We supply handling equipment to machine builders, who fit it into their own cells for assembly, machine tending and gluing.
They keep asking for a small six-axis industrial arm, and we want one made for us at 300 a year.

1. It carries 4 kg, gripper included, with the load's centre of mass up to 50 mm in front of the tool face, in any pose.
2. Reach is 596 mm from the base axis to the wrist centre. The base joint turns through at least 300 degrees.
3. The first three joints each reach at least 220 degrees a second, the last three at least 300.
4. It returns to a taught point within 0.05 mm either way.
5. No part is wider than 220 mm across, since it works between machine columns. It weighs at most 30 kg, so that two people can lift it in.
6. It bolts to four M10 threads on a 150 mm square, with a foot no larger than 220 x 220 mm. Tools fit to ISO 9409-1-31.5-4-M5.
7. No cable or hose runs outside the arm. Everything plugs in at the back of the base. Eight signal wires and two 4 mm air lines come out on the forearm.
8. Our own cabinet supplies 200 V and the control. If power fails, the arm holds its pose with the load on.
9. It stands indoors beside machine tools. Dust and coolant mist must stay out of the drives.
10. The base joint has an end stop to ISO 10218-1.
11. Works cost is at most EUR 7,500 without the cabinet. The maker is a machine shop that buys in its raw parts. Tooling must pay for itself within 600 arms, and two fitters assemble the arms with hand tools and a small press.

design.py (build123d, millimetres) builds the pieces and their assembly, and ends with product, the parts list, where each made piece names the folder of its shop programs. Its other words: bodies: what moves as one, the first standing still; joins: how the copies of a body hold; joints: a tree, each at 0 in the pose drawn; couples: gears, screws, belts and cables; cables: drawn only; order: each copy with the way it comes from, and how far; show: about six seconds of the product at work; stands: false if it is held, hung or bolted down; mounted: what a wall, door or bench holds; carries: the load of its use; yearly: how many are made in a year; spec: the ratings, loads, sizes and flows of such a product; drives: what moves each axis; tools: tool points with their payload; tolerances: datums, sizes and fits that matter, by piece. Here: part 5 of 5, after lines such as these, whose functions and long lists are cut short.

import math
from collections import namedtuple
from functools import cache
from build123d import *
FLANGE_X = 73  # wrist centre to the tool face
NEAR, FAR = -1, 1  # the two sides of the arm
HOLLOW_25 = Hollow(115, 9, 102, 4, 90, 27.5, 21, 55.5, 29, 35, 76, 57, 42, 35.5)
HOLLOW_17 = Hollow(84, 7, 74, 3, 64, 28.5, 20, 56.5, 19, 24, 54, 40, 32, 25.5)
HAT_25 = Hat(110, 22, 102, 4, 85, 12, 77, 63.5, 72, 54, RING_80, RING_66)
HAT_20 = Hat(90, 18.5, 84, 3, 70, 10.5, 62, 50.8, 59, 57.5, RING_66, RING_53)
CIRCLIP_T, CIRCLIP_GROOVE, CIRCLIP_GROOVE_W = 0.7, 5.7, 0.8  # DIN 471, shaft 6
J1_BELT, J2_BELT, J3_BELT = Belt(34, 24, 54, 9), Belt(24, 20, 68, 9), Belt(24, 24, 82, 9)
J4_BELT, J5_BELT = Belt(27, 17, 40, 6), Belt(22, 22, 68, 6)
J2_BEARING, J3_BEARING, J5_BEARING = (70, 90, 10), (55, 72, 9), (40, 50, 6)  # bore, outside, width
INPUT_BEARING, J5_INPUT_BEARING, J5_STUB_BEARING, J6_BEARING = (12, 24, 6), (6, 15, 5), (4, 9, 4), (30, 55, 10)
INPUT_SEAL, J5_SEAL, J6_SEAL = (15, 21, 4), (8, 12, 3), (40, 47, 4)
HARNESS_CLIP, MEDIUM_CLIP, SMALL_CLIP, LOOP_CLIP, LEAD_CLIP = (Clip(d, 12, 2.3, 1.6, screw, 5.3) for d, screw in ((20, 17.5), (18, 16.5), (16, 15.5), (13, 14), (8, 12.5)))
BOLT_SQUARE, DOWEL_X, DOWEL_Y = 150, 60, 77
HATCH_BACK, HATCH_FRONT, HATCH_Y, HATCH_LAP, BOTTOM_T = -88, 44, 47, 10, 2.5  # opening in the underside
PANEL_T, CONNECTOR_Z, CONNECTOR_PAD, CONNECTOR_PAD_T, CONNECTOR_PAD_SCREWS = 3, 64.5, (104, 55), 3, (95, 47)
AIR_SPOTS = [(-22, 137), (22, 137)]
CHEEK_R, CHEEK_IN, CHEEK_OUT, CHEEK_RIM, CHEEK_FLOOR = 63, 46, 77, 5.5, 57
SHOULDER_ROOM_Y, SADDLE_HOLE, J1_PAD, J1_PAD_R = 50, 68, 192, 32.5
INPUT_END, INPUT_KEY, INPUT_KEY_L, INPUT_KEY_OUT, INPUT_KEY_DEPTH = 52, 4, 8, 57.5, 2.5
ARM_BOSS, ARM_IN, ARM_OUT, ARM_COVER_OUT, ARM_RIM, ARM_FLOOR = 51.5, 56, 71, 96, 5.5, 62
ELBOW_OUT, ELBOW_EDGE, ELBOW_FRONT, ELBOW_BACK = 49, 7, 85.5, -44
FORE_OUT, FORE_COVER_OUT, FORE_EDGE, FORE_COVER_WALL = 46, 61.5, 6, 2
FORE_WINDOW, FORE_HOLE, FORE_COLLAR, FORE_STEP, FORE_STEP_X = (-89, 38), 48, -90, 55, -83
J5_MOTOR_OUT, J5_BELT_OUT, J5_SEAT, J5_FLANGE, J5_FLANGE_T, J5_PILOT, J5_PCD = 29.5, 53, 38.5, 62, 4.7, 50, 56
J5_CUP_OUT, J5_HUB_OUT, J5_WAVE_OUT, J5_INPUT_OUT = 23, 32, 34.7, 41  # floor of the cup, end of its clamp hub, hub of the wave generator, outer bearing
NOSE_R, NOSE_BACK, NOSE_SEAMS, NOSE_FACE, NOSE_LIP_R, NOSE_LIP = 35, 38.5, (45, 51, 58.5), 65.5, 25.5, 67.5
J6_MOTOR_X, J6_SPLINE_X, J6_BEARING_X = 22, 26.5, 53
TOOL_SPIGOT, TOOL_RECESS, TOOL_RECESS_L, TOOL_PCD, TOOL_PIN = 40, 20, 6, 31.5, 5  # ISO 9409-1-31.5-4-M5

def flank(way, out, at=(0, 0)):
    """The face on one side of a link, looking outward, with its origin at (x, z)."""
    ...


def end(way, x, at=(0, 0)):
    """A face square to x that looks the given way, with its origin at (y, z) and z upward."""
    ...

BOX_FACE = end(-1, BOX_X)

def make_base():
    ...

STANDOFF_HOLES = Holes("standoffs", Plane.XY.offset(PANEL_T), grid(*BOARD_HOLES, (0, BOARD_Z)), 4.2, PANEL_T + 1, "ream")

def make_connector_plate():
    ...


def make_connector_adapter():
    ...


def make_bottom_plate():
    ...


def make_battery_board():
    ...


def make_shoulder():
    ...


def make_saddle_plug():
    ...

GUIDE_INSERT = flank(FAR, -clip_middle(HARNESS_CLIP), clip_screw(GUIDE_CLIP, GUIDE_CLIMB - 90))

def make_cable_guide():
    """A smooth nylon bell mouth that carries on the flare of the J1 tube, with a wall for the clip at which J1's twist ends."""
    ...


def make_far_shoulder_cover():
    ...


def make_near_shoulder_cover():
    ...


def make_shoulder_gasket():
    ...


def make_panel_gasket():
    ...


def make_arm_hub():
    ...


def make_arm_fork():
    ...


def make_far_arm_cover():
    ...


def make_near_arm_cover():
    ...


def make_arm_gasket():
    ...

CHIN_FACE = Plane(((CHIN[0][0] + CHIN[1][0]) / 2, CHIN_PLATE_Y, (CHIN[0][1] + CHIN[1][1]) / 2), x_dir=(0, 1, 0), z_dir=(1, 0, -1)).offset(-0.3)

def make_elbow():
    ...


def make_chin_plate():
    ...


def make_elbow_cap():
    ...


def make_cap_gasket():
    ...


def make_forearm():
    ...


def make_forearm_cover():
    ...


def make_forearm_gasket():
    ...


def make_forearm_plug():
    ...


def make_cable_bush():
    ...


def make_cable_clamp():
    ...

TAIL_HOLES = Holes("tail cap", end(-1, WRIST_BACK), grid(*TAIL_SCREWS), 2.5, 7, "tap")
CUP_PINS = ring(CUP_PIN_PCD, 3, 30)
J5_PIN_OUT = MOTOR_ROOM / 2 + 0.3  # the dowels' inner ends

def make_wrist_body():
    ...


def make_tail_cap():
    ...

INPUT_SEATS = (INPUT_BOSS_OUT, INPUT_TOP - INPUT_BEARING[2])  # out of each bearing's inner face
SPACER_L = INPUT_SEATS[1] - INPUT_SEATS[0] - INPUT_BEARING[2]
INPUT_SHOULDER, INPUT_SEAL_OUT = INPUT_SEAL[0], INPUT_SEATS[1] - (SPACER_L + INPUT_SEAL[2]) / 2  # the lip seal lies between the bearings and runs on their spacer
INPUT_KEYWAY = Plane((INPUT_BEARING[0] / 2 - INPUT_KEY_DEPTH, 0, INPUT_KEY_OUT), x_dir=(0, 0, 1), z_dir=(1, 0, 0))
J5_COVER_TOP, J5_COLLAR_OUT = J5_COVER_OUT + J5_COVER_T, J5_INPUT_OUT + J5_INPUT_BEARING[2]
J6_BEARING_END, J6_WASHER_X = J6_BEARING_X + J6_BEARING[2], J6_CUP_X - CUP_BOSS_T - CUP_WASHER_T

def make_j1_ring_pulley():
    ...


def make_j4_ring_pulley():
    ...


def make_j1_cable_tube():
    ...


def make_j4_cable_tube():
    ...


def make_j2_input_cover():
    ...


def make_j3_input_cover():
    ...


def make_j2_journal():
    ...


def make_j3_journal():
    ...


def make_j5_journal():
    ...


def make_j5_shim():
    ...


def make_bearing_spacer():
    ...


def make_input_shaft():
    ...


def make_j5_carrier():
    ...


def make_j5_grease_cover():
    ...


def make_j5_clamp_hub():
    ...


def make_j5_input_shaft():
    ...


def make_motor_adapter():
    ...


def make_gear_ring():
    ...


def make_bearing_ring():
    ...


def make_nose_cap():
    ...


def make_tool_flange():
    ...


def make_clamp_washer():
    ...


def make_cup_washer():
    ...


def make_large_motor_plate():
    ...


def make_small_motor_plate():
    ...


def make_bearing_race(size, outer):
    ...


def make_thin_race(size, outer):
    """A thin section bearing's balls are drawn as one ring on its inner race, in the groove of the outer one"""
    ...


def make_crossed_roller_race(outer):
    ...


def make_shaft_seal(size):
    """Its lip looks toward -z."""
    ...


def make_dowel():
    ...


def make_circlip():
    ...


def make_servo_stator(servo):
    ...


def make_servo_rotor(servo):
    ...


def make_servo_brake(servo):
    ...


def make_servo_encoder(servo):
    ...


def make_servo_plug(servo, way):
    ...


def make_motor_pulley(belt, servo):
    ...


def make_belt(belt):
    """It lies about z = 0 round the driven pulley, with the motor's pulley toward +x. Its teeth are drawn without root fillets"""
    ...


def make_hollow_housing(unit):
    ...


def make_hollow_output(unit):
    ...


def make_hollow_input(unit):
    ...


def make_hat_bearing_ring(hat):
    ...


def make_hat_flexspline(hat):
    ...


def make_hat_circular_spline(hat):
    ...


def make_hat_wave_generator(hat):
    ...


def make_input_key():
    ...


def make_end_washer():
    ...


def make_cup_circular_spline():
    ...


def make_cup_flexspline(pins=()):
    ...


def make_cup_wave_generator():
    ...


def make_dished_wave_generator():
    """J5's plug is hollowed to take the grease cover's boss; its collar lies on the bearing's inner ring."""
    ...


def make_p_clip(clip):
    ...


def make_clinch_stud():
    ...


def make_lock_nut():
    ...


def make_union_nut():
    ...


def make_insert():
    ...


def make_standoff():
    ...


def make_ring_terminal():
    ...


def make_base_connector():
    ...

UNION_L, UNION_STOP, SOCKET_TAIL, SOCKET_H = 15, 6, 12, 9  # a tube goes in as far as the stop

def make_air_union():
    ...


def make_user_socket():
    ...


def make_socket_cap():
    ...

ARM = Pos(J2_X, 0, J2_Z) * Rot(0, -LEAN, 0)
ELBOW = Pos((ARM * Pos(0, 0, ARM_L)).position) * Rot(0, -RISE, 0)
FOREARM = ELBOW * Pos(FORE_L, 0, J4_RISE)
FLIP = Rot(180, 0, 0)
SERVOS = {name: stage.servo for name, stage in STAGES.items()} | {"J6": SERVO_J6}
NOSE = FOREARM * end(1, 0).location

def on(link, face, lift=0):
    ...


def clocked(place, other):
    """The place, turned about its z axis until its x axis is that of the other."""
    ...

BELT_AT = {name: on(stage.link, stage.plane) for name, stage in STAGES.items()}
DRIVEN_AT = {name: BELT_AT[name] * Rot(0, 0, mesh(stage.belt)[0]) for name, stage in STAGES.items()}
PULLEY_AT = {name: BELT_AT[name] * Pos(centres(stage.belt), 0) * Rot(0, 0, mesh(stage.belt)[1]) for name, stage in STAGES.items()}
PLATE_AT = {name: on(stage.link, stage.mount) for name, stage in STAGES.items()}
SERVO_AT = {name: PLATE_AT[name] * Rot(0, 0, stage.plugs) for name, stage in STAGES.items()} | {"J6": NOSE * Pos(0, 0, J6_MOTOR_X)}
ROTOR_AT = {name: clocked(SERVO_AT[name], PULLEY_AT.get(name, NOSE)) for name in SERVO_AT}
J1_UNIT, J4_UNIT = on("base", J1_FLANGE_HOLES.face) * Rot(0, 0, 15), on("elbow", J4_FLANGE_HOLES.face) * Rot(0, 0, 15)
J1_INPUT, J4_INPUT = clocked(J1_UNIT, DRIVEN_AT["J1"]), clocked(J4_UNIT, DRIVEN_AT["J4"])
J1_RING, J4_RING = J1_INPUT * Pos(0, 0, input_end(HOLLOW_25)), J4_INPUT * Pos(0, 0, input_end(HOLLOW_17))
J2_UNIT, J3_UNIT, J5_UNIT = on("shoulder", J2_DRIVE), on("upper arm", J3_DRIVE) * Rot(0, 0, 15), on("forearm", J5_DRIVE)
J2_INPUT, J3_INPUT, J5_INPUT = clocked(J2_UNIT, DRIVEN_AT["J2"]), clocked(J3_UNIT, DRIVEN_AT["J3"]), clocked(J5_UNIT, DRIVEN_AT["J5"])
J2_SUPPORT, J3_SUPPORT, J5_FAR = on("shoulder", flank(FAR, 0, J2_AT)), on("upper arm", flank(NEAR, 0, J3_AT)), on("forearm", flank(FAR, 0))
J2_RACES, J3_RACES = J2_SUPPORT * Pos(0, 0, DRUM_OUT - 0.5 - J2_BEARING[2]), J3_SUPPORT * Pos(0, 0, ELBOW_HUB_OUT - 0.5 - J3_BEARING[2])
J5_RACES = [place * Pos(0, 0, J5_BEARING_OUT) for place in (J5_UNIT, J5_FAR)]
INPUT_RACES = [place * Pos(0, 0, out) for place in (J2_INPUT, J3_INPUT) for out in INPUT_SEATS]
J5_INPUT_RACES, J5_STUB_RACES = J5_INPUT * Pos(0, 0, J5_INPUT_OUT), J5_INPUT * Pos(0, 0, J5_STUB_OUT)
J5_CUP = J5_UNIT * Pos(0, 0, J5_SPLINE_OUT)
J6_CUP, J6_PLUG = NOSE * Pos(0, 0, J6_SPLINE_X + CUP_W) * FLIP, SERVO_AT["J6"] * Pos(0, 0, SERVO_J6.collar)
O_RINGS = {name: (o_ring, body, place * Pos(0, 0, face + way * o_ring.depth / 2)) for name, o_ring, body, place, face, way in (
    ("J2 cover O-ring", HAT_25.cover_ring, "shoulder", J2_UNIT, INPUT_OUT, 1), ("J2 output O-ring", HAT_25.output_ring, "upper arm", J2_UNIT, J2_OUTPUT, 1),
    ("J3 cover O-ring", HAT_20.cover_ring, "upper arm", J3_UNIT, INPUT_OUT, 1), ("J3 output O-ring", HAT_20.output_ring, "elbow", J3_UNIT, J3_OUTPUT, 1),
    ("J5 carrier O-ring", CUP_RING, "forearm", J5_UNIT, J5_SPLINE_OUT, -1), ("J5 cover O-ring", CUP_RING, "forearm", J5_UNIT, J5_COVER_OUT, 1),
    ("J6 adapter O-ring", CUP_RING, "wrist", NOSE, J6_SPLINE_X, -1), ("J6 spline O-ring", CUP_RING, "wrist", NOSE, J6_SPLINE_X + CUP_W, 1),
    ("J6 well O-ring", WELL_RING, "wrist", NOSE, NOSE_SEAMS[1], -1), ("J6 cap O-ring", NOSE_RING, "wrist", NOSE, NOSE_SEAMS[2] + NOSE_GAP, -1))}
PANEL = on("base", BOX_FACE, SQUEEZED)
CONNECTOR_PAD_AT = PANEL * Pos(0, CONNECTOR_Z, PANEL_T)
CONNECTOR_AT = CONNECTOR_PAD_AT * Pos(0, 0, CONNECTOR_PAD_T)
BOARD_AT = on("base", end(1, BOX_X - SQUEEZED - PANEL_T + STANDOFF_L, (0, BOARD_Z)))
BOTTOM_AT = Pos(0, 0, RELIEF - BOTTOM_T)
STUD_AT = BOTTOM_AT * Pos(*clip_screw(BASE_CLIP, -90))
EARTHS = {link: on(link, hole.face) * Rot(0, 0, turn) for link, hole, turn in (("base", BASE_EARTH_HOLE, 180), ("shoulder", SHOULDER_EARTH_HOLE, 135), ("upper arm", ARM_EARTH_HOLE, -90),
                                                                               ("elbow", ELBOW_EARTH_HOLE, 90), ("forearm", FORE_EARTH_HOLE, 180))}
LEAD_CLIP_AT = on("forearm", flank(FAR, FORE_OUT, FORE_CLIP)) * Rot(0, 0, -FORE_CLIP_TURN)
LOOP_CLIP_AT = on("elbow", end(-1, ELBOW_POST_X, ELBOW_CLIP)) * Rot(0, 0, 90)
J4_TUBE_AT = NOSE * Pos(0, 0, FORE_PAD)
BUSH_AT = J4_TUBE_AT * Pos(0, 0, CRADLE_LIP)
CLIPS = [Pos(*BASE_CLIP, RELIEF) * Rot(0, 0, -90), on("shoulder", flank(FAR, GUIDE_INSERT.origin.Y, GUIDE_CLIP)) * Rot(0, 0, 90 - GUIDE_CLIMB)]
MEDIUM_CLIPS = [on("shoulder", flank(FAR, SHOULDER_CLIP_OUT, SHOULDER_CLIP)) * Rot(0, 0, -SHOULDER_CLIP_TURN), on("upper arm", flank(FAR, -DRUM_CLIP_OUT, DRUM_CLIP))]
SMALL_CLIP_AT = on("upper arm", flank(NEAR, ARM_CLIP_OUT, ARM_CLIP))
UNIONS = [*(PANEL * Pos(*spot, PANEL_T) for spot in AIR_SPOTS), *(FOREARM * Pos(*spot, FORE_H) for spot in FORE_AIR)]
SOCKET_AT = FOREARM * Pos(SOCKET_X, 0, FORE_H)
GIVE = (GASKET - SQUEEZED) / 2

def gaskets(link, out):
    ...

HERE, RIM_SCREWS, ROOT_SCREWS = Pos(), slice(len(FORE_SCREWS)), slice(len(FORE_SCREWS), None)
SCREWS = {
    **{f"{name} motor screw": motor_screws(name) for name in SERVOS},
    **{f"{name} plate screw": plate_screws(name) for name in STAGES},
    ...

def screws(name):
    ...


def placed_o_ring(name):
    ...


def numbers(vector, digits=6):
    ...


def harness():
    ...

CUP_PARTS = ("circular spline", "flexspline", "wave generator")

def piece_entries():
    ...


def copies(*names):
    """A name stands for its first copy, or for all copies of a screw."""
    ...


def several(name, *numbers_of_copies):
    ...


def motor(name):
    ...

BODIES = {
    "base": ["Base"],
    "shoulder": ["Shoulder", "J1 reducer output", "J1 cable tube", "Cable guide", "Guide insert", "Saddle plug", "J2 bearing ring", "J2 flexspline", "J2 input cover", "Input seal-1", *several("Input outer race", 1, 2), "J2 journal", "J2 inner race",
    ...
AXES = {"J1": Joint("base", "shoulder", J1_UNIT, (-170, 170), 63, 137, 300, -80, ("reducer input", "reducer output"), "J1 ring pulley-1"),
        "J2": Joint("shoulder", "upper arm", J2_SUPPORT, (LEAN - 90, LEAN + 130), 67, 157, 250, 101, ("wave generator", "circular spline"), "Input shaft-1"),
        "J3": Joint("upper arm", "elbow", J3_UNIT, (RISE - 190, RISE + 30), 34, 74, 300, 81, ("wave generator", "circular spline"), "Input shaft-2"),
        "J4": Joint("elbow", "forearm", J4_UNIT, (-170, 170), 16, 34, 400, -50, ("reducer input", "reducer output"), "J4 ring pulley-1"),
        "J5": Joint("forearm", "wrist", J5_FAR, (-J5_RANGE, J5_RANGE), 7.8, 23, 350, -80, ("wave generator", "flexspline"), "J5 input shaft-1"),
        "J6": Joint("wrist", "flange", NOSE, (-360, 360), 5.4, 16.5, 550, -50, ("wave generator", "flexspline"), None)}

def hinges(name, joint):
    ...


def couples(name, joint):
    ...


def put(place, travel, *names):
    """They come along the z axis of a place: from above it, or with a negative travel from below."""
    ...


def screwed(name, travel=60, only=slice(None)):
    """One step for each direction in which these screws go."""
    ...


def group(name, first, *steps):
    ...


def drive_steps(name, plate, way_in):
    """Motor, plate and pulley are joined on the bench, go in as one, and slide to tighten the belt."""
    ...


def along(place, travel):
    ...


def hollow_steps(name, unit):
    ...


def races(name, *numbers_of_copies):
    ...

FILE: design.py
def hat_steps(name, k, unit, support):
    return [group(f"{name} input", [f"{name} input cover"], put(unit, 30, f"Input seal-{k}"), put(unit, 40, f"Bearing spacer-{k}"), put(unit, 30, *races("Input", 2 * k)), put(unit, -30, *races("Input", 2 * k - 1)),
                  put(unit, 50, f"Input shaft-{k}"), put(clocked(unit, DRIVEN_AT[name]) * INPUT_KEYWAY.location, 70, f"Input key-{k}"), put(unit, -40, f"{name} cover O-ring"),
                  put(unit, -50, *(f"{name} {part}" for part in ("bearing ring", *CUP_PARTS))), put(unit, -30, f"End washer-{k}"), *screwed(f"{name} end screw"), put(unit, -20, f"{name} output O-ring")),
            put(unit, 70, f"@{name} input"), *screwed(f"{name} ring screw"), *screwed(f"{name} output screw", 150),
            put(support, 70, *races(name)), put(support, 70, f"{name} journal"), *screwed(f"{name} journal screw")]


def earth_steps(link):
    return [put(EARTHS[link], 110, f"Earth lug-{list(EARTHS).index(link) + 1}"), *screwed(f"{link.capitalize()} earth screw", 110)]


def cover_steps(link, gasket, near, far):
    return [put(on(link, flank(way, 0)), 60, name) for k, (way, cover) in enumerate(((NEAR, near), (FAR, far))) for name in (f"{gasket}-{k + 1}", cover)]


# The belts are endless and slip over the driven pulley, which has no flanges, before the motor is slid tight
# The harness is two looms, made and tested on the bench, that meet at in-line plugs in the elbow. Their leads go through the tubes and journals plug first, one after another.
# The two plugs of J6 go on from the J5 journal to the tail through the channel at the motor's corner, with the J6 drive in place.
# The clips and the slit bush really close round the leads after that, and the tail cap goes on last, with J5 turned to 90 degrees
ORDER = [
    {"put": ["Base-1"]}, *screwed("J1 stop screw"), *hollow_steps("J1", J1_UNIT),
    *drive_steps("J1", "Large motor plate-1", {"path": [[4.6, 0, 0], [0, 0, -20], [8, 0, 0], [0, 0, -150]]}), *earth_steps("base"),
    put(HERE, 60, "Shoulder"), *screwed("J1 output screw", 240), put(HERE, 320, "J1 cable tube"),
    group("cable guide", ["Cable guide"], put(CLIPS[1], 20, "Guide insert")), {"put": ["@cable guide"], "path": [[0, 0, 10], [-3.5, 0, 0], [0, 140, 0]]}, *screwed("Guide screw", 240),
    put(HERE, 160, "Saddle plug"), *screwed("Blanking screw"),
    put(HERE, 160, "Arm hub"), *hat_steps("J2", 1, J2_UNIT, J2_SUPPORT), *drive_steps("J2", "Large motor plate-2", along(SERVO_AT["J2"], 170)),
    put(ARM, 60, "Arm fork"), *screwed("Neck bolt", 130), *screwed("Neck screw"), *screwed("Access plug"),
    put(ARM, 160, "Elbow"), *hat_steps("J3", 2, J3_UNIT, J3_SUPPORT), *drive_steps("J3", "Large motor plate-3", along(SERVO_AT["J3"], 160)),
    *hollow_steps("J4", J4_UNIT), *drive_steps("J4", "Small motor plate-1", along(SERVO_AT["J4"], -130)), *earth_steps("elbow"), put(LOOP_CLIP_AT, 80, "Loop clip"), *screwed("Loop clip screw", 80),
    put(NOSE, 40, "Forearm"), *screwed("J4 output screw", 250), put(NOSE, 320, "J4 cable tube"), put(NOSE, 150, "Forearm plug"),
    put(SOCKET_AT, 40, "User socket", *several("Air union", 3, 4)), put(SOCKET_AT, 30, "Socket cap"),
    group("wrist body", ["Wrist body"], put(J5_UNIT, 30, *several("J5 dowel", 1, 2, 3)), put(J5_UNIT, 30, *races("J5", 1)), put(J5_FAR, 30, *races("J5", 2)), put(NOSE, -30, "Tail cap"), *screwed("Tail screw")), put(NOSE, 130, "@wrist body"),
    put(J5_UNIT, 50, "J5 carrier"), *screwed("J5 flange screw", only=slice(8)), put(J5_UNIT, 50, "J5 flexspline"),
    put(J5_UNIT, 50, "J5 clamp hub"), *screwed("J5 cup screw", 100),
    group("J5 input", ["J5 grease cover"], put(J5_UNIT, 20, "J5 seal"), put(J5_UNIT, -20, *races("J5 input")), put(J5_UNIT, 50, "J5 input shaft"), put(J5_UNIT, -20, "J5 cover O-ring"), put(J5_UNIT, -40, "J5 wave generator"),
          put(J5_UNIT, -30, "J5 circlip"), *screwed("J5 hub set screw"), put(J5_UNIT, -20, *races("J5 stub"))),
    put(J5_UNIT, 30, "J5 carrier O-ring"), put(J5_UNIT, 30, "J5 circular spline"), put(J5_UNIT, 50, "@J5 input"), *screwed("J5 spline screw"),
    put(J5_FAR, 30, "J5 shim"), put(J5_FAR, 50, "J5 journal"), *screwed("J5 flange screw", only=slice(8, None)), *drive_steps("J5", "Small motor plate-2", along(SERVO_AT["J5"], 130)),
    group("J6 output", ["Nose cap"], put(NOSE, 20, "J6 seal"), put(NOSE, -30, "Tool flange"), put(NOSE, -30, *races("J6")), put(NOSE, -30, "J6 cap O-ring"), put(NOSE, -30, "Bearing ring"), put(NOSE, -30, "Clamp washer"),
          put(NOSE, -30, "J6 flexspline"), put(NOSE, -40, "Cup washer"), *screwed("J6 cup screw")),
    group("J6 drive", motor("J6"), put(NOSE, 30, "Motor adapter"), *screwed("J6 motor screw", 100), put(NOSE, 30, "J6 wave generator"), *screwed("J6 hub set screw"),
          put(NOSE, 30, "J6 adapter O-ring"), put(NOSE, 30, "J6 circular spline"), put(NOSE, 30, "J6 spline O-ring"), put(NOSE, 30, "Gear ring"), *screwed("J6 spline screw"),
          put(NOSE, 30, "J6 well O-ring"), put(NOSE, 50, "@J6 output"), *screwed("Short nose screw")),
    put(NOSE, 130, "@J6 drive"), *screwed("Long nose screw"),
    {"put": ["Harness clip-2"], "path": [[0, 45, 0], [-2.5, 0, 0], [0, 65, 0]]}, *screwed("Guide clip screw", 110),
    {"put": ["Medium harness clip-2"], "path": [[0, 5, 0], numbers(MEDIUM_CLIPS[1].x_axis.direction * 13), [0, 120, 0]]}, *screwed("Drum clip screw", 130),
    put(MEDIUM_CLIPS[0], 50, "Medium harness clip-1"), *screwed("Shoulder clip screw"), put(SMALL_CLIP_AT, 50, "Small harness clip"), *screwed("Arm clip screw"),
    put(J5_FAR, 70, "Cable bush"), put(J5_FAR, 70, "Cable clamp"), *screwed("Cable clamp screw"),
    put(LEAD_CLIP_AT, 30, "Lead clip"), *screwed("Lead clip screw"), *earth_steps("shoulder"), *earth_steps("upper arm"), *earth_steps("forearm"),
    group("connector plate", ["Connector plate"], put(PANEL, 30, *several("Standoff", 1, 2, 3, 4), *several("Air union", 1, 2)), put(PANEL, -30, *several("Union nut", 1, 2)),
          put(PANEL, 30, "Connector adapter"), *screwed("Connector screw"), put(PANEL, 40, "Base connector"), *screwed("Housing screw"), put(BOARD_AT, 30, "Battery board"), *screwed("Board screw")),
    put(PANEL, 30, "Panel gasket"), put(PANEL, 50, "@connector plate"), *screwed("Panel screw"),
    group("bottom plate", ["Bottom plate"], put(HERE, -20, "Clip stud"), put(HERE, 30, "Harness clip-1"), put(HERE, 30, "Clip nut")), put(HERE, -50, "@bottom plate"), *screwed("Bottom screw"),
    *cover_steps("shoulder", "Shoulder gasket", "Near shoulder cover", "Far shoulder cover"), *screwed("Shoulder cover screw"), *screwed("Ear screw"),
    *cover_steps("upper arm", "Arm gasket", "Near arm cover", "Far arm cover"), *screwed("Arm cover screw"),
    put(NOSE, -60, "Cap gasket"), put(NOSE, -60, "Elbow cap"), *screwed("Cap screw"), put(on("elbow", CHIN_FACE), 30, "Chin plate"), *screwed("Chin screw", 30),
    *cover_steps("forearm", "Forearm gasket", "Forearm cover-1", "Forearm cover-2"), *screwed("Forearm cover screw"), *screwed("Forearm root screw")]

# The stud and standoffs are self-clinching, the insert is set hot, and dowels and the seals' rubber cases have their own oversize: they are drawn at the size of their holes
PRESSED = [("J1 cable tube", "Shoulder"), ("J4 cable tube", "Forearm"), ("Saddle plug", "Shoulder"), ("Forearm plug", "Forearm"), ("J6 seal", "Nose cap"), ("Clip stud", "Bottom plate"), ("Guide insert", "Cable guide"),
           *((f"Standoff-{k}", "Connector plate") for k in (1, 2, 3, 4)), *((f"Input outer race-{k}", f"J{2 + (k > 2)} input cover") for k in (1, 2, 3, 4)),
           ("J2 outer race", "Arm hub"), ("J3 outer race", "Elbow"), *((f"J5 outer race-{k}", "Wrist body") for k in (1, 2)), *((f"J5 dowel-{k}", "Wrist body") for k in (1, 2, 3)),
           ("Input seal-1", "J2 input cover"), ("Input seal-2", "J3 input cover"), ("J5 seal", "J5 grease cover"), ("J5 input outer race", "J5 grease cover"), ("J5 stub inner race", "J5 input shaft")]
TOOL_POINT = numbers((NOSE * Pos(0, 0, FLANGE_X)).position, 2)

product = {
    "name": "Six-axis industrial arm, 4 kg",
    "yearly": 300,
    "pieces": piece_entries(),
    "bodies": {body: copies(*names, *(name for name, sizes in SCREWS.items() if sizes.body == body), *(name for name, place in O_RINGS.items() if place[1] == body)) for body, names in BODIES.items()},
    "joins": [*([*copies(*pair), "press"] for pair in PRESSED), ["Cable bush-1", "J4 cable tube-1", "clamp"]],
    "joints": [hinge for name, joint in AXES.items() for hinge in hinges(name, joint)],
    "couples": [couple for name, joint in AXES.items() for couple in couples(name, joint)],
    "drives": [{"joint": name, "by": copies(f"{name} stator", f"{name} rotor"), "rated": joint.rated, "peak": joint.peak, "speed": joint.speed, "brake": True} for name, joint in AXES.items()],
    "tools": [{"on": "Tool flange-1", "at": TOOL_POINT, "payload_kg": 4}],
    "carries": [{"on": ["Tool flange-1"], "newtons": 40}],

    # The controller's cabinet holds the six servo amplifiers, the 24 V supply and the two-channel stop circuit, which cuts the amplifiers and drops the brakes.
    # Its one lead ends at the base connector. Rails:
    #   200 V three-phase, one amplifier a motor: J1, J2 2.8 A (8.4 peak), 0.5 mm2; J3 1.6 A (4.8), 0.5 mm2; J4 0.9 A (2.7), J5, J6 0.6 A (1.8), 0.25 mm2; a screened orange cable each, with earth.
    #   24 V, one brake output a motor, 0.3 A each: a pair in the same orange cable.
    #   5 V, 0.6 A, and six data pairs: the thick green cable to the battery board, and from there a green cable to each encoder; all are screened twisted pairs.
    #   Screens: from each encoder's case, through a pin of the in-line plug and pin 7 of the board's plug, to the board's earthed plane, and on through two contacts of the connector.
    #   The power leads' braids go from each motor's case, through the in-line plug's shell, to the connector's earth terminal.
    #   3.6 V from the lithium cell on that board, 0.2 mA: a pair in each encoder's cable keeps its count of turns.
    #   24 V, 2 A for the tool, eight cores: the black cable to the socket on the forearm. Two blue tubes bring it air at 4 bar.
    #   Earth: a yellow wire to a lug in the base, and one from lug to lug across each of J1 to J4. The wrist is earthed through its motor's case.
    # The cabinet holds the mains fuses; each amplifier limits its motor's current and trips on overload.
    # The connector takes 30 motor and brake cores, 14 for the encoders, 2 for their screen and 8 for the tool. Its insert unscrews and goes back through the cut-out,
    # and the board's plugs and the air tubes pull off, so a new J1 belt passes over the loom's end with no core undone.
    # Each cable is drawn as one strand, whatever its cores, and unbroken where the in-line plugs part it in the elbow, over which a new J4 belt goes
    "cables": harness(),
    "order": ORDER,
    "show": [{"move": {"J1": -50, "J2": 65, "J3": 5, "J5": 51}, "seconds": 1.4}, {"move": {"J2": 82, "J3": -2, "J5": 41, "J6": 90}, "seconds": 0.6}, {"move": {"J2": 45, "J3": 10, "J5": 66}, "seconds": 0.7},
             {"move": {"J1": 70, "J2": 60, "J3": -20, "J4": 90, "J5": -70, "J6": -180}, "seconds": 1.6}, {"move": {"J4": -60, "J5": 60, "J6": 200}, "seconds": 1},
             {"move": {name: 0 for name in AXES}, "seconds": 1.4}],
    "tolerances": {"together": [["Wrist body", "J5 clamp hub"]]},
    "stands": False,
    "mounted": ["Base-1"],
    "spec": {"grams": 24000,
             "mates": [["Tool flange-1", f"PCD {TOOL_PCD}"], ["Base-1", f"holes {BOLT_SQUARE}"]]},
}

if __name__ == "__main__":
    assembly = Compound(children=[
        HERE * make_base(),  # Base-1
        BOTTOM_AT * make_bottom_plate(),  # Bottom plate-1
        STUD_AT * make_clinch_stud(),  # Clip stud-1
        STUD_AT * Pos(0, 0, BOTTOM_T + HARNESS_CLIP.legs) * make_lock_nut(),  # Clip nut-1
        on("base", BOX_FACE, -GIVE) * make_panel_gasket(),  # Panel gasket-1
        PANEL * make_connector_plate(),  # Connector plate-1
        CONNECTOR_PAD_AT * make_connector_adapter(),  # Connector adapter-1
        CONNECTOR_AT * make_base_connector(),  # Base connector-1
        *[PANEL * Pos(*spot, PANEL_T) * FLIP * make_standoff() for spot in STANDOFF_HOLES.spots],  # Standoff
        BOARD_AT * make_battery_board(),  # Battery board-1
        *[place * make_ring_terminal() for place in EARTHS.values()],  # Earth lug
        *[place * make_air_union() for place in UNIONS],  # Air union
        *[PANEL * Pos(*spot) * FLIP * make_union_nut() for spot in AIR_SPOTS],  # Union nut
        *[place * make_p_clip(HARNESS_CLIP) for place in CLIPS],  # Harness clip
        *[place * make_p_clip(MEDIUM_CLIP) for place in MEDIUM_CLIPS],  # Medium harness clip
        SMALL_CLIP_AT * make_p_clip(SMALL_CLIP),  # Small harness clip-1
        *screws("Bottom screw"),  # Bottom screw
        *screws("Panel screw"),  # Panel screw
        *screws("Connector screw"),  # Connector screw
        *screws("Housing screw"),  # Housing screw
        *screws("Board screw"),  # Board screw
        *screws("Base earth screw"),  # Base earth screw
        *screws("Shoulder earth screw"),  # Shoulder earth screw
        *screws("Upper arm earth screw"),  # Upper arm earth screw
        *screws("Elbow earth screw"),  # Elbow earth screw
        *screws("Forearm earth screw"),  # Forearm earth screw
        *screws("J1 stop screw"),  # J1 stop screw
        *[PLATE_AT[name] * make_large_motor_plate() for name in ("J1", "J2", "J3")],  # Large motor plate
        *[PLATE_AT[name] * make_small_motor_plate() for name in ("J4", "J5")],  # Small motor plate
        J1_UNIT * make_hollow_housing(HOLLOW_25),  # J1 reducer housing-1
        J1_UNIT * make_hollow_output(HOLLOW_25),  # J1 reducer output-1
        J1_INPUT * make_hollow_input(HOLLOW_25),  # J1 reducer input-1
        J1_RING * make_j1_ring_pulley(),  # J1 ring pulley-1
        *screws("J1 flange screw"),  # J1 flange screw
        *screws("J1 input screw"),  # J1 input screw
        *screws("J1 output screw"),  # J1 output screw
        SERVO_AT["J1"] * make_servo_stator(SERVOS["J1"]),  # J1 stator-1
        ROTOR_AT["J1"] * make_servo_rotor(SERVOS["J1"]),  # J1 rotor-1
        SERVO_AT["J1"] * make_servo_brake(SERVOS["J1"]),  # J1 brake-1
        SERVO_AT["J1"] * make_servo_encoder(SERVOS["J1"]),  # J1 encoder-1
        SERVO_AT["J1"] * make_servo_plug(SERVOS["J1"], -1),  # J1 power plug-1
        SERVO_AT["J1"] * make_servo_plug(SERVOS["J1"], 1),  # J1 encoder plug-1
        *screws("J1 motor screw"),  # J1 motor screw
        PULLEY_AT["J1"] * make_motor_pulley(J1_BELT, SERVOS["J1"]),  # J1 motor pulley-1
        BELT_AT["J1"] * make_belt(J1_BELT),  # J1 belt-1
        *screws("J1 pulley set screw"),  # J1 pulley set screw
        *screws("J1 plate screw"),  # J1 plate screw
        HERE * make_shoulder(),  # Shoulder-1
        Pos(0, 0, J1_PAD) * make_j1_cable_tube(),  # J1 cable tube-1
        HERE * make_cable_guide(),  # Cable guide-1
        on("shoulder", GUIDE_INSERT) * make_insert(),  # Guide insert-1
        *screws("Guide screw"),  # Guide screw
        *screws("Guide clip screw"),  # Guide clip screw
        HERE * make_saddle_plug(),  # Saddle plug-1
        *[place * make_shoulder_gasket() for place in gaskets("shoulder", CHEEK_OUT)],  # Shoulder gasket
        HERE * make_near_shoulder_cover(),  # Near shoulder cover-1
        HERE * make_far_shoulder_cover(),  # Far shoulder cover-1
        *screws("Shoulder cover screw"),  # Shoulder cover screw
        *screws("Ear screw"),  # Ear screw
        *screws("Blanking screw"),  # Blanking screw
        *screws("Shoulder clip screw"),  # Shoulder clip screw
        J2_UNIT * make_hat_bearing_ring(HAT_25),  # J2 bearing ring-1
        J2_UNIT * make_hat_flexspline(HAT_25),  # J2 flexspline-1
        on("upper arm", flank(NEAR, 0)) * make_hat_circular_spline(HAT_25),  # J2 circular spline-1
        J2_INPUT * make_hat_wave_generator(HAT_25),  # J2 wave generator-1
        J2_UNIT * make_j2_input_cover(),  # J2 input cover-1
        J2_SUPPORT * make_j2_journal(),  # J2 journal-1
        J2_RACES * make_thin_race(J2_BEARING, False),  # J2 inner race-1
        J2_RACES * make_thin_race(J2_BEARING, True),  # J2 outer race-1
        *screws("J2 ring screw"),  # J2 ring screw
        *screws("J2 output screw"),  # J2 output screw
        *screws("J2 journal screw"),  # J2 journal screw
        *screws("J2 end screw"),  # J2 end screw
        SERVO_AT["J2"] * make_servo_stator(SERVOS["J2"]),  # J2 stator-1
        ROTOR_AT["J2"] * make_servo_rotor(SERVOS["J2"]),  # J2 rotor-1
        SERVO_AT["J2"] * make_servo_brake(SERVOS["J2"]),  # J2 brake-1
        SERVO_AT["J2"] * make_servo_encoder(SERVOS["J2"]),  # J2 encoder-1
        SERVO_AT["J2"] * make_servo_plug(SERVOS["J2"], -1),  # J2 power plug-1
        SERVO_AT["J2"] * make_servo_plug(SERVOS["J2"], 1),  # J2 encoder plug-1
        *screws("J2 motor screw"),  # J2 motor screw
        PULLEY_AT["J2"] * make_motor_pulley(J2_BELT, SERVOS["J2"]),  # J2 motor pulley-1
        BELT_AT["J2"] * make_belt(J2_BELT),  # J2 belt-1
        *screws("J2 pulley set screw"),  # J2 pulley set screw
        *screws("J2 plate screw"),  # J2 plate screw
        *[place * make_input_shaft() for place in (J2_INPUT, J3_INPUT)],  # Input shaft
        *[place * INPUT_KEYWAY.location * make_input_key() for place in (J2_INPUT, J3_INPUT)],  # Input key
        *[place * Pos(0, 0, INPUT_SEATS[1] - SPACER_L) * make_bearing_spacer() for place in (J2_INPUT, J3_INPUT)],  # Bearing spacer
        *[place * Pos(0, 0, INPUT_SEAL_OUT) * make_shaft_seal(INPUT_SEAL) for place in (J2_UNIT, J3_UNIT)],  # Input seal
        *[place * Pos(0, 0, INPUT_END - 1) * make_end_washer() for place in (J2_INPUT, J3_INPUT)],  # End washer
        *[place * make_bearing_race(INPUT_BEARING, False) for place in INPUT_RACES],  # Input inner race
        *[place * make_bearing_race(INPUT_BEARING, True) for place in INPUT_RACES],  # Input outer race
        ARM * make_arm_hub(),  # Arm hub-1
        ARM * make_arm_fork(),  # Arm fork-1
        *[place * make_arm_gasket() for place in gaskets("upper arm", ARM_OUT)],  # Arm gasket
        ARM * make_near_arm_cover(),  # Near arm cover-1
        ARM * make_far_arm_cover(),  # Far arm cover-1
        *screws("Neck screw"),  # Neck screw
        *screws("Neck bolt"),  # Neck bolt
        *screws("Access plug"),  # Access plug
        *screws("Arm cover screw"),  # Arm cover screw
        *screws("Drum clip screw"),  # Drum clip screw
        *screws("Arm clip screw"),  # Arm clip screw
        J3_UNIT * make_hat_bearing_ring(HAT_20),  # J3 bearing ring-1
        J3_UNIT * make_hat_flexspline(HAT_20),  # J3 flexspline-1
        on("elbow", flank(FAR, 0)) * make_hat_circular_spline(HAT_20),  # J3 circular spline-1
        J3_INPUT * make_hat_wave_generator(HAT_20),  # J3 wave generator-1
        J3_UNIT * make_j3_input_cover(),  # J3 input cover-1
        J3_SUPPORT * make_j3_journal(),  # J3 journal-1
        J3_RACES * make_thin_race(J3_BEARING, False),  # J3 inner race-1
        J3_RACES * make_thin_race(J3_BEARING, True),  # J3 outer race-1
        *screws("J3 ring screw"),  # J3 ring screw
        *screws("J3 output screw"),  # J3 output screw
        *screws("J3 journal screw"),  # J3 journal screw
        *screws("J3 end screw"),  # J3 end screw
        SERVO_AT["J3"] * make_servo_stator(SERVOS["J3"]),  # J3 stator-1
        ROTOR_AT["J3"] * make_servo_rotor(SERVOS["J3"]),  # J3 rotor-1
        SERVO_AT["J3"] * make_servo_brake(SERVOS["J3"]),  # J3 brake-1
        SERVO_AT["J3"] * make_servo_encoder(SERVOS["J3"]),  # J3 encoder-1
        SERVO_AT["J3"] * make_servo_plug(SERVOS["J3"], -1),  # J3 power plug-1
        SERVO_AT["J3"] * make_servo_plug(SERVOS["J3"], 1),  # J3 encoder plug-1
        *screws("J3 motor screw"),  # J3 motor screw
        PULLEY_AT["J3"] * make_motor_pulley(J3_BELT, SERVOS["J3"]),  # J3 motor pulley-1
        BELT_AT["J3"] * make_belt(J3_BELT),  # J3 belt-1
        *screws("J3 pulley set screw"),  # J3 pulley set screw
        *screws("J3 plate screw"),  # J3 plate screw
        ELBOW * make_elbow(),  # Elbow-1
        on("elbow", end(-1, ELBOW_BACK), -GIVE) * make_cap_gasket(),  # Cap gasket-1
        ELBOW * make_elbow_cap(),  # Elbow cap-1
        on("elbow", CHIN_FACE) * make_chin_plate(),  # Chin plate-1
        LOOP_CLIP_AT * make_p_clip(LOOP_CLIP),  # Loop clip-1
        *screws("Loop clip screw"),  # Loop clip screw
        *screws("Cap screw"),  # Cap screw
        *screws("Chin screw"),  # Chin screw
        J4_UNIT * make_hollow_housing(HOLLOW_17),  # J4 reducer housing-1
        J4_UNIT * make_hollow_output(HOLLOW_17),  # J4 reducer output-1
        J4_INPUT * make_hollow_input(HOLLOW_17),  # J4 reducer input-1
        J4_RING * make_j4_ring_pulley(),  # J4 ring pulley-1
        *screws("J4 flange screw"),  # J4 flange screw
        *screws("J4 input screw"),  # J4 input screw
        *screws("J4 output screw"),  # J4 output screw
        SERVO_AT["J4"] * make_servo_stator(SERVOS["J4"]),  # J4 stator-1
        ROTOR_AT["J4"] * make_servo_rotor(SERVOS["J4"]),  # J4 rotor-1
        SERVO_AT["J4"] * make_servo_brake(SERVOS["J4"]),  # J4 brake-1
        SERVO_AT["J4"] * make_servo_encoder(SERVOS["J4"]),  # J4 encoder-1
        SERVO_AT["J4"] * make_servo_plug(SERVOS["J4"], -1),  # J4 power plug-1
        SERVO_AT["J4"] * make_servo_plug(SERVOS["J4"], 1),  # J4 encoder plug-1
        *screws("J4 motor screw"),  # J4 motor screw
        PULLEY_AT["J4"] * make_motor_pulley(J4_BELT, SERVOS["J4"]),  # J4 motor pulley-1
        BELT_AT["J4"] * make_belt(J4_BELT),  # J4 belt-1
        *screws("J4 pulley set screw"),  # J4 pulley set screw
        *screws("J4 plate screw"),  # J4 plate screw
        FOREARM * make_forearm(),  # Forearm-1
        J4_TUBE_AT * make_j4_cable_tube(),  # J4 cable tube-1
        BUSH_AT * make_cable_bush(),  # Cable bush-1
        BUSH_AT * make_cable_clamp(),  # Cable clamp-1
        *screws("Cable clamp screw"),  # Cable clamp screw
        LEAD_CLIP_AT * make_p_clip(LEAD_CLIP),  # Lead clip-1
        *screws("Lead clip screw"),  # Lead clip screw
        NOSE * Pos(0, 0, FORE_STEP_X) * FLIP * make_forearm_plug(),  # Forearm plug-1
        *[place * make_forearm_gasket() for place in gaskets("forearm", FORE_OUT)],  # Forearm gasket
        *[place * make_forearm_cover() for place in (FOREARM * FLIP, FOREARM)],  # Forearm cover
        SOCKET_AT * make_user_socket(),  # User socket-1
        SOCKET_AT * Pos(0, 0, SOCKET_H) * make_socket_cap(),  # Socket cap-1
        *screws("Forearm cover screw"),  # Forearm cover screw
        *screws("Forearm root screw"),  # Forearm root screw
        J5_UNIT * make_j5_carrier(),  # J5 carrier-1
        J5_FAR * make_j5_journal(),  # J5 journal-1
        J5_FAR * Pos(0, 0, J5_SEAT) * make_j5_shim(),  # J5 shim-1
        *[place * make_thin_race(J5_BEARING, False) for place in J5_RACES],  # J5 inner race
        *[place * make_thin_race(J5_BEARING, True) for place in J5_RACES],  # J5 outer race
        J5_CUP * make_cup_circular_spline(),  # J5 circular spline-1
        J5_CUP * make_cup_flexspline(CUP_PINS),  # J5 flexspline-1
        *[J5_UNIT * Pos(*spot, J5_PIN_OUT) * make_dowel() for spot in CUP_PINS],  # J5 dowel
        J5_INPUT * make_dished_wave_generator(),  # J5 wave generator-1
        J5_INPUT * Pos(0, 0, J5_WAVE_OUT - CIRCLIP_T) * make_circlip(),  # J5 circlip-1
        J5_UNIT * Pos(0, 0, J5_COVER_TOP - J5_SEAL[2]) * make_shaft_seal(J5_SEAL),  # J5 seal-1
        J5_UNIT * make_j5_clamp_hub(),  # J5 clamp hub-1
        J5_INPUT * make_j5_input_shaft(),  # J5 input shaft-1
        J5_UNIT * make_j5_grease_cover(),  # J5 grease cover-1
        J5_INPUT_RACES * make_bearing_race(J5_INPUT_BEARING, False),  # J5 input inner race-1
        J5_INPUT_RACES * make_bearing_race(J5_INPUT_BEARING, True),  # J5 input outer race-1
        J5_STUB_RACES * make_bearing_race(J5_STUB_BEARING, False),  # J5 stub inner race-1
        J5_STUB_RACES * make_bearing_race(J5_STUB_BEARING, True),  # J5 stub outer race-1
        *screws("J5 flange screw"),  # J5 flange screw
        *screws("J5 spline screw"),  # J5 spline screw
        *screws("J5 cup screw"),  # J5 cup screw
        *screws("J5 hub set screw"),  # J5 hub set screw
        SERVO_AT["J5"] * make_servo_stator(SERVOS["J5"]),  # J5 stator-1
        ROTOR_AT["J5"] * make_servo_rotor(SERVOS["J5"]),  # J5 rotor-1
        SERVO_AT["J5"] * make_servo_brake(SERVOS["J5"]),  # J5 brake-1
        SERVO_AT["J5"] * make_servo_encoder(SERVOS["J5"]),  # J5 encoder-1
        SERVO_AT["J5"] * make_servo_plug(SERVOS["J5"], -1),  # J5 power plug-1
        SERVO_AT["J5"] * make_servo_plug(SERVOS["J5"], 1),  # J5 encoder plug-1
        *screws("J5 motor screw"),  # J5 motor screw
        PULLEY_AT["J5"] * make_motor_pulley(J5_BELT, SERVOS["J5"]),  # J5 motor pulley-1
        BELT_AT["J5"] * make_belt(J5_BELT),  # J5 belt-1
        *screws("J5 pulley set screw"),  # J5 pulley set screw
        *screws("J5 plate screw"),  # J5 plate screw
        FOREARM * make_wrist_body(),  # Wrist body-1
        on("wrist", TAIL_HOLES.face) * make_tail_cap(),  # Tail cap-1
        SERVO_AT["J6"] * make_servo_stator(SERVOS["J6"]),  # J6 stator-1
        ROTOR_AT["J6"] * make_servo_rotor(SERVOS["J6"]),  # J6 rotor-1
        SERVO_AT["J6"] * make_servo_brake(SERVOS["J6"]),  # J6 brake-1
        SERVO_AT["J6"] * make_servo_encoder(SERVOS["J6"]),  # J6 encoder-1
        SERVO_AT["J6"] * make_servo_plug(SERVOS["J6"], -1),  # J6 power plug-1
        SERVO_AT["J6"] * make_servo_plug(SERVOS["J6"], 1),  # J6 encoder plug-1
        *screws("J6 motor screw"),  # J6 motor screw
        NOSE * make_motor_adapter(),  # Motor adapter-1
        J6_CUP * make_cup_circular_spline(),  # J6 circular spline-1
        J6_CUP * make_cup_flexspline(),  # J6 flexspline-1
        J6_PLUG * make_cup_wave_generator(),  # J6 wave generator-1
        NOSE * make_gear_ring(),  # Gear ring-1
        NOSE * make_bearing_ring(),  # Bearing ring-1
        NOSE * make_nose_cap(),  # Nose cap-1
        NOSE * make_clamp_washer(),  # Clamp washer-1
        NOSE * make_tool_flange(),  # Tool flange-1
        NOSE * Pos(0, 0, J6_WASHER_X) * make_cup_washer(),  # Cup washer-1
        NOSE * Pos(0, 0, J6_BEARING_X) * make_crossed_roller_race(False),  # J6 inner race-1
        NOSE * Pos(0, 0, J6_BEARING_X) * make_crossed_roller_race(True),  # J6 outer race-1
        NOSE * Pos(0, 0, NOSE_LIP - J6_SEAL[2]) * make_shaft_seal(J6_SEAL),  # J6 seal-1
        *screws("Tail screw"),  # Tail screw
        *screws("J6 hub set screw"),  # J6 hub set screw
        *screws("J6 spline screw"),  # J6 spline screw
        *screws("J6 cup screw"),  # J6 cup screw
        *screws("Long nose screw"),  # Long nose screw
        *screws("Short nose screw"),  # Short nose screw
        placed_o_ring("J2 cover O-ring"),  # J2 cover O-ring-1
        placed_o_ring("J2 output O-ring"),  # J2 output O-ring-1
        placed_o_ring("J3 cover O-ring"),  # J3 cover O-ring-1
        placed_o_ring("J3 output O-ring"),  # J3 output O-ring-1
        placed_o_ring("J5 carrier O-ring"),  # J5 carrier O-ring-1
        placed_o_ring("J5 cover O-ring"),  # J5 cover O-ring-1
        placed_o_ring("J6 adapter O-ring"),  # J6 adapter O-ring-1
        placed_o_ring("J6 spline O-ring"),  # J6 spline O-ring-1
        placed_o_ring("J6 well O-ring"),  # J6 well O-ring-1
        placed_o_ring("J6 cap O-ring"),  # J6 cap O-ring-1
    ])
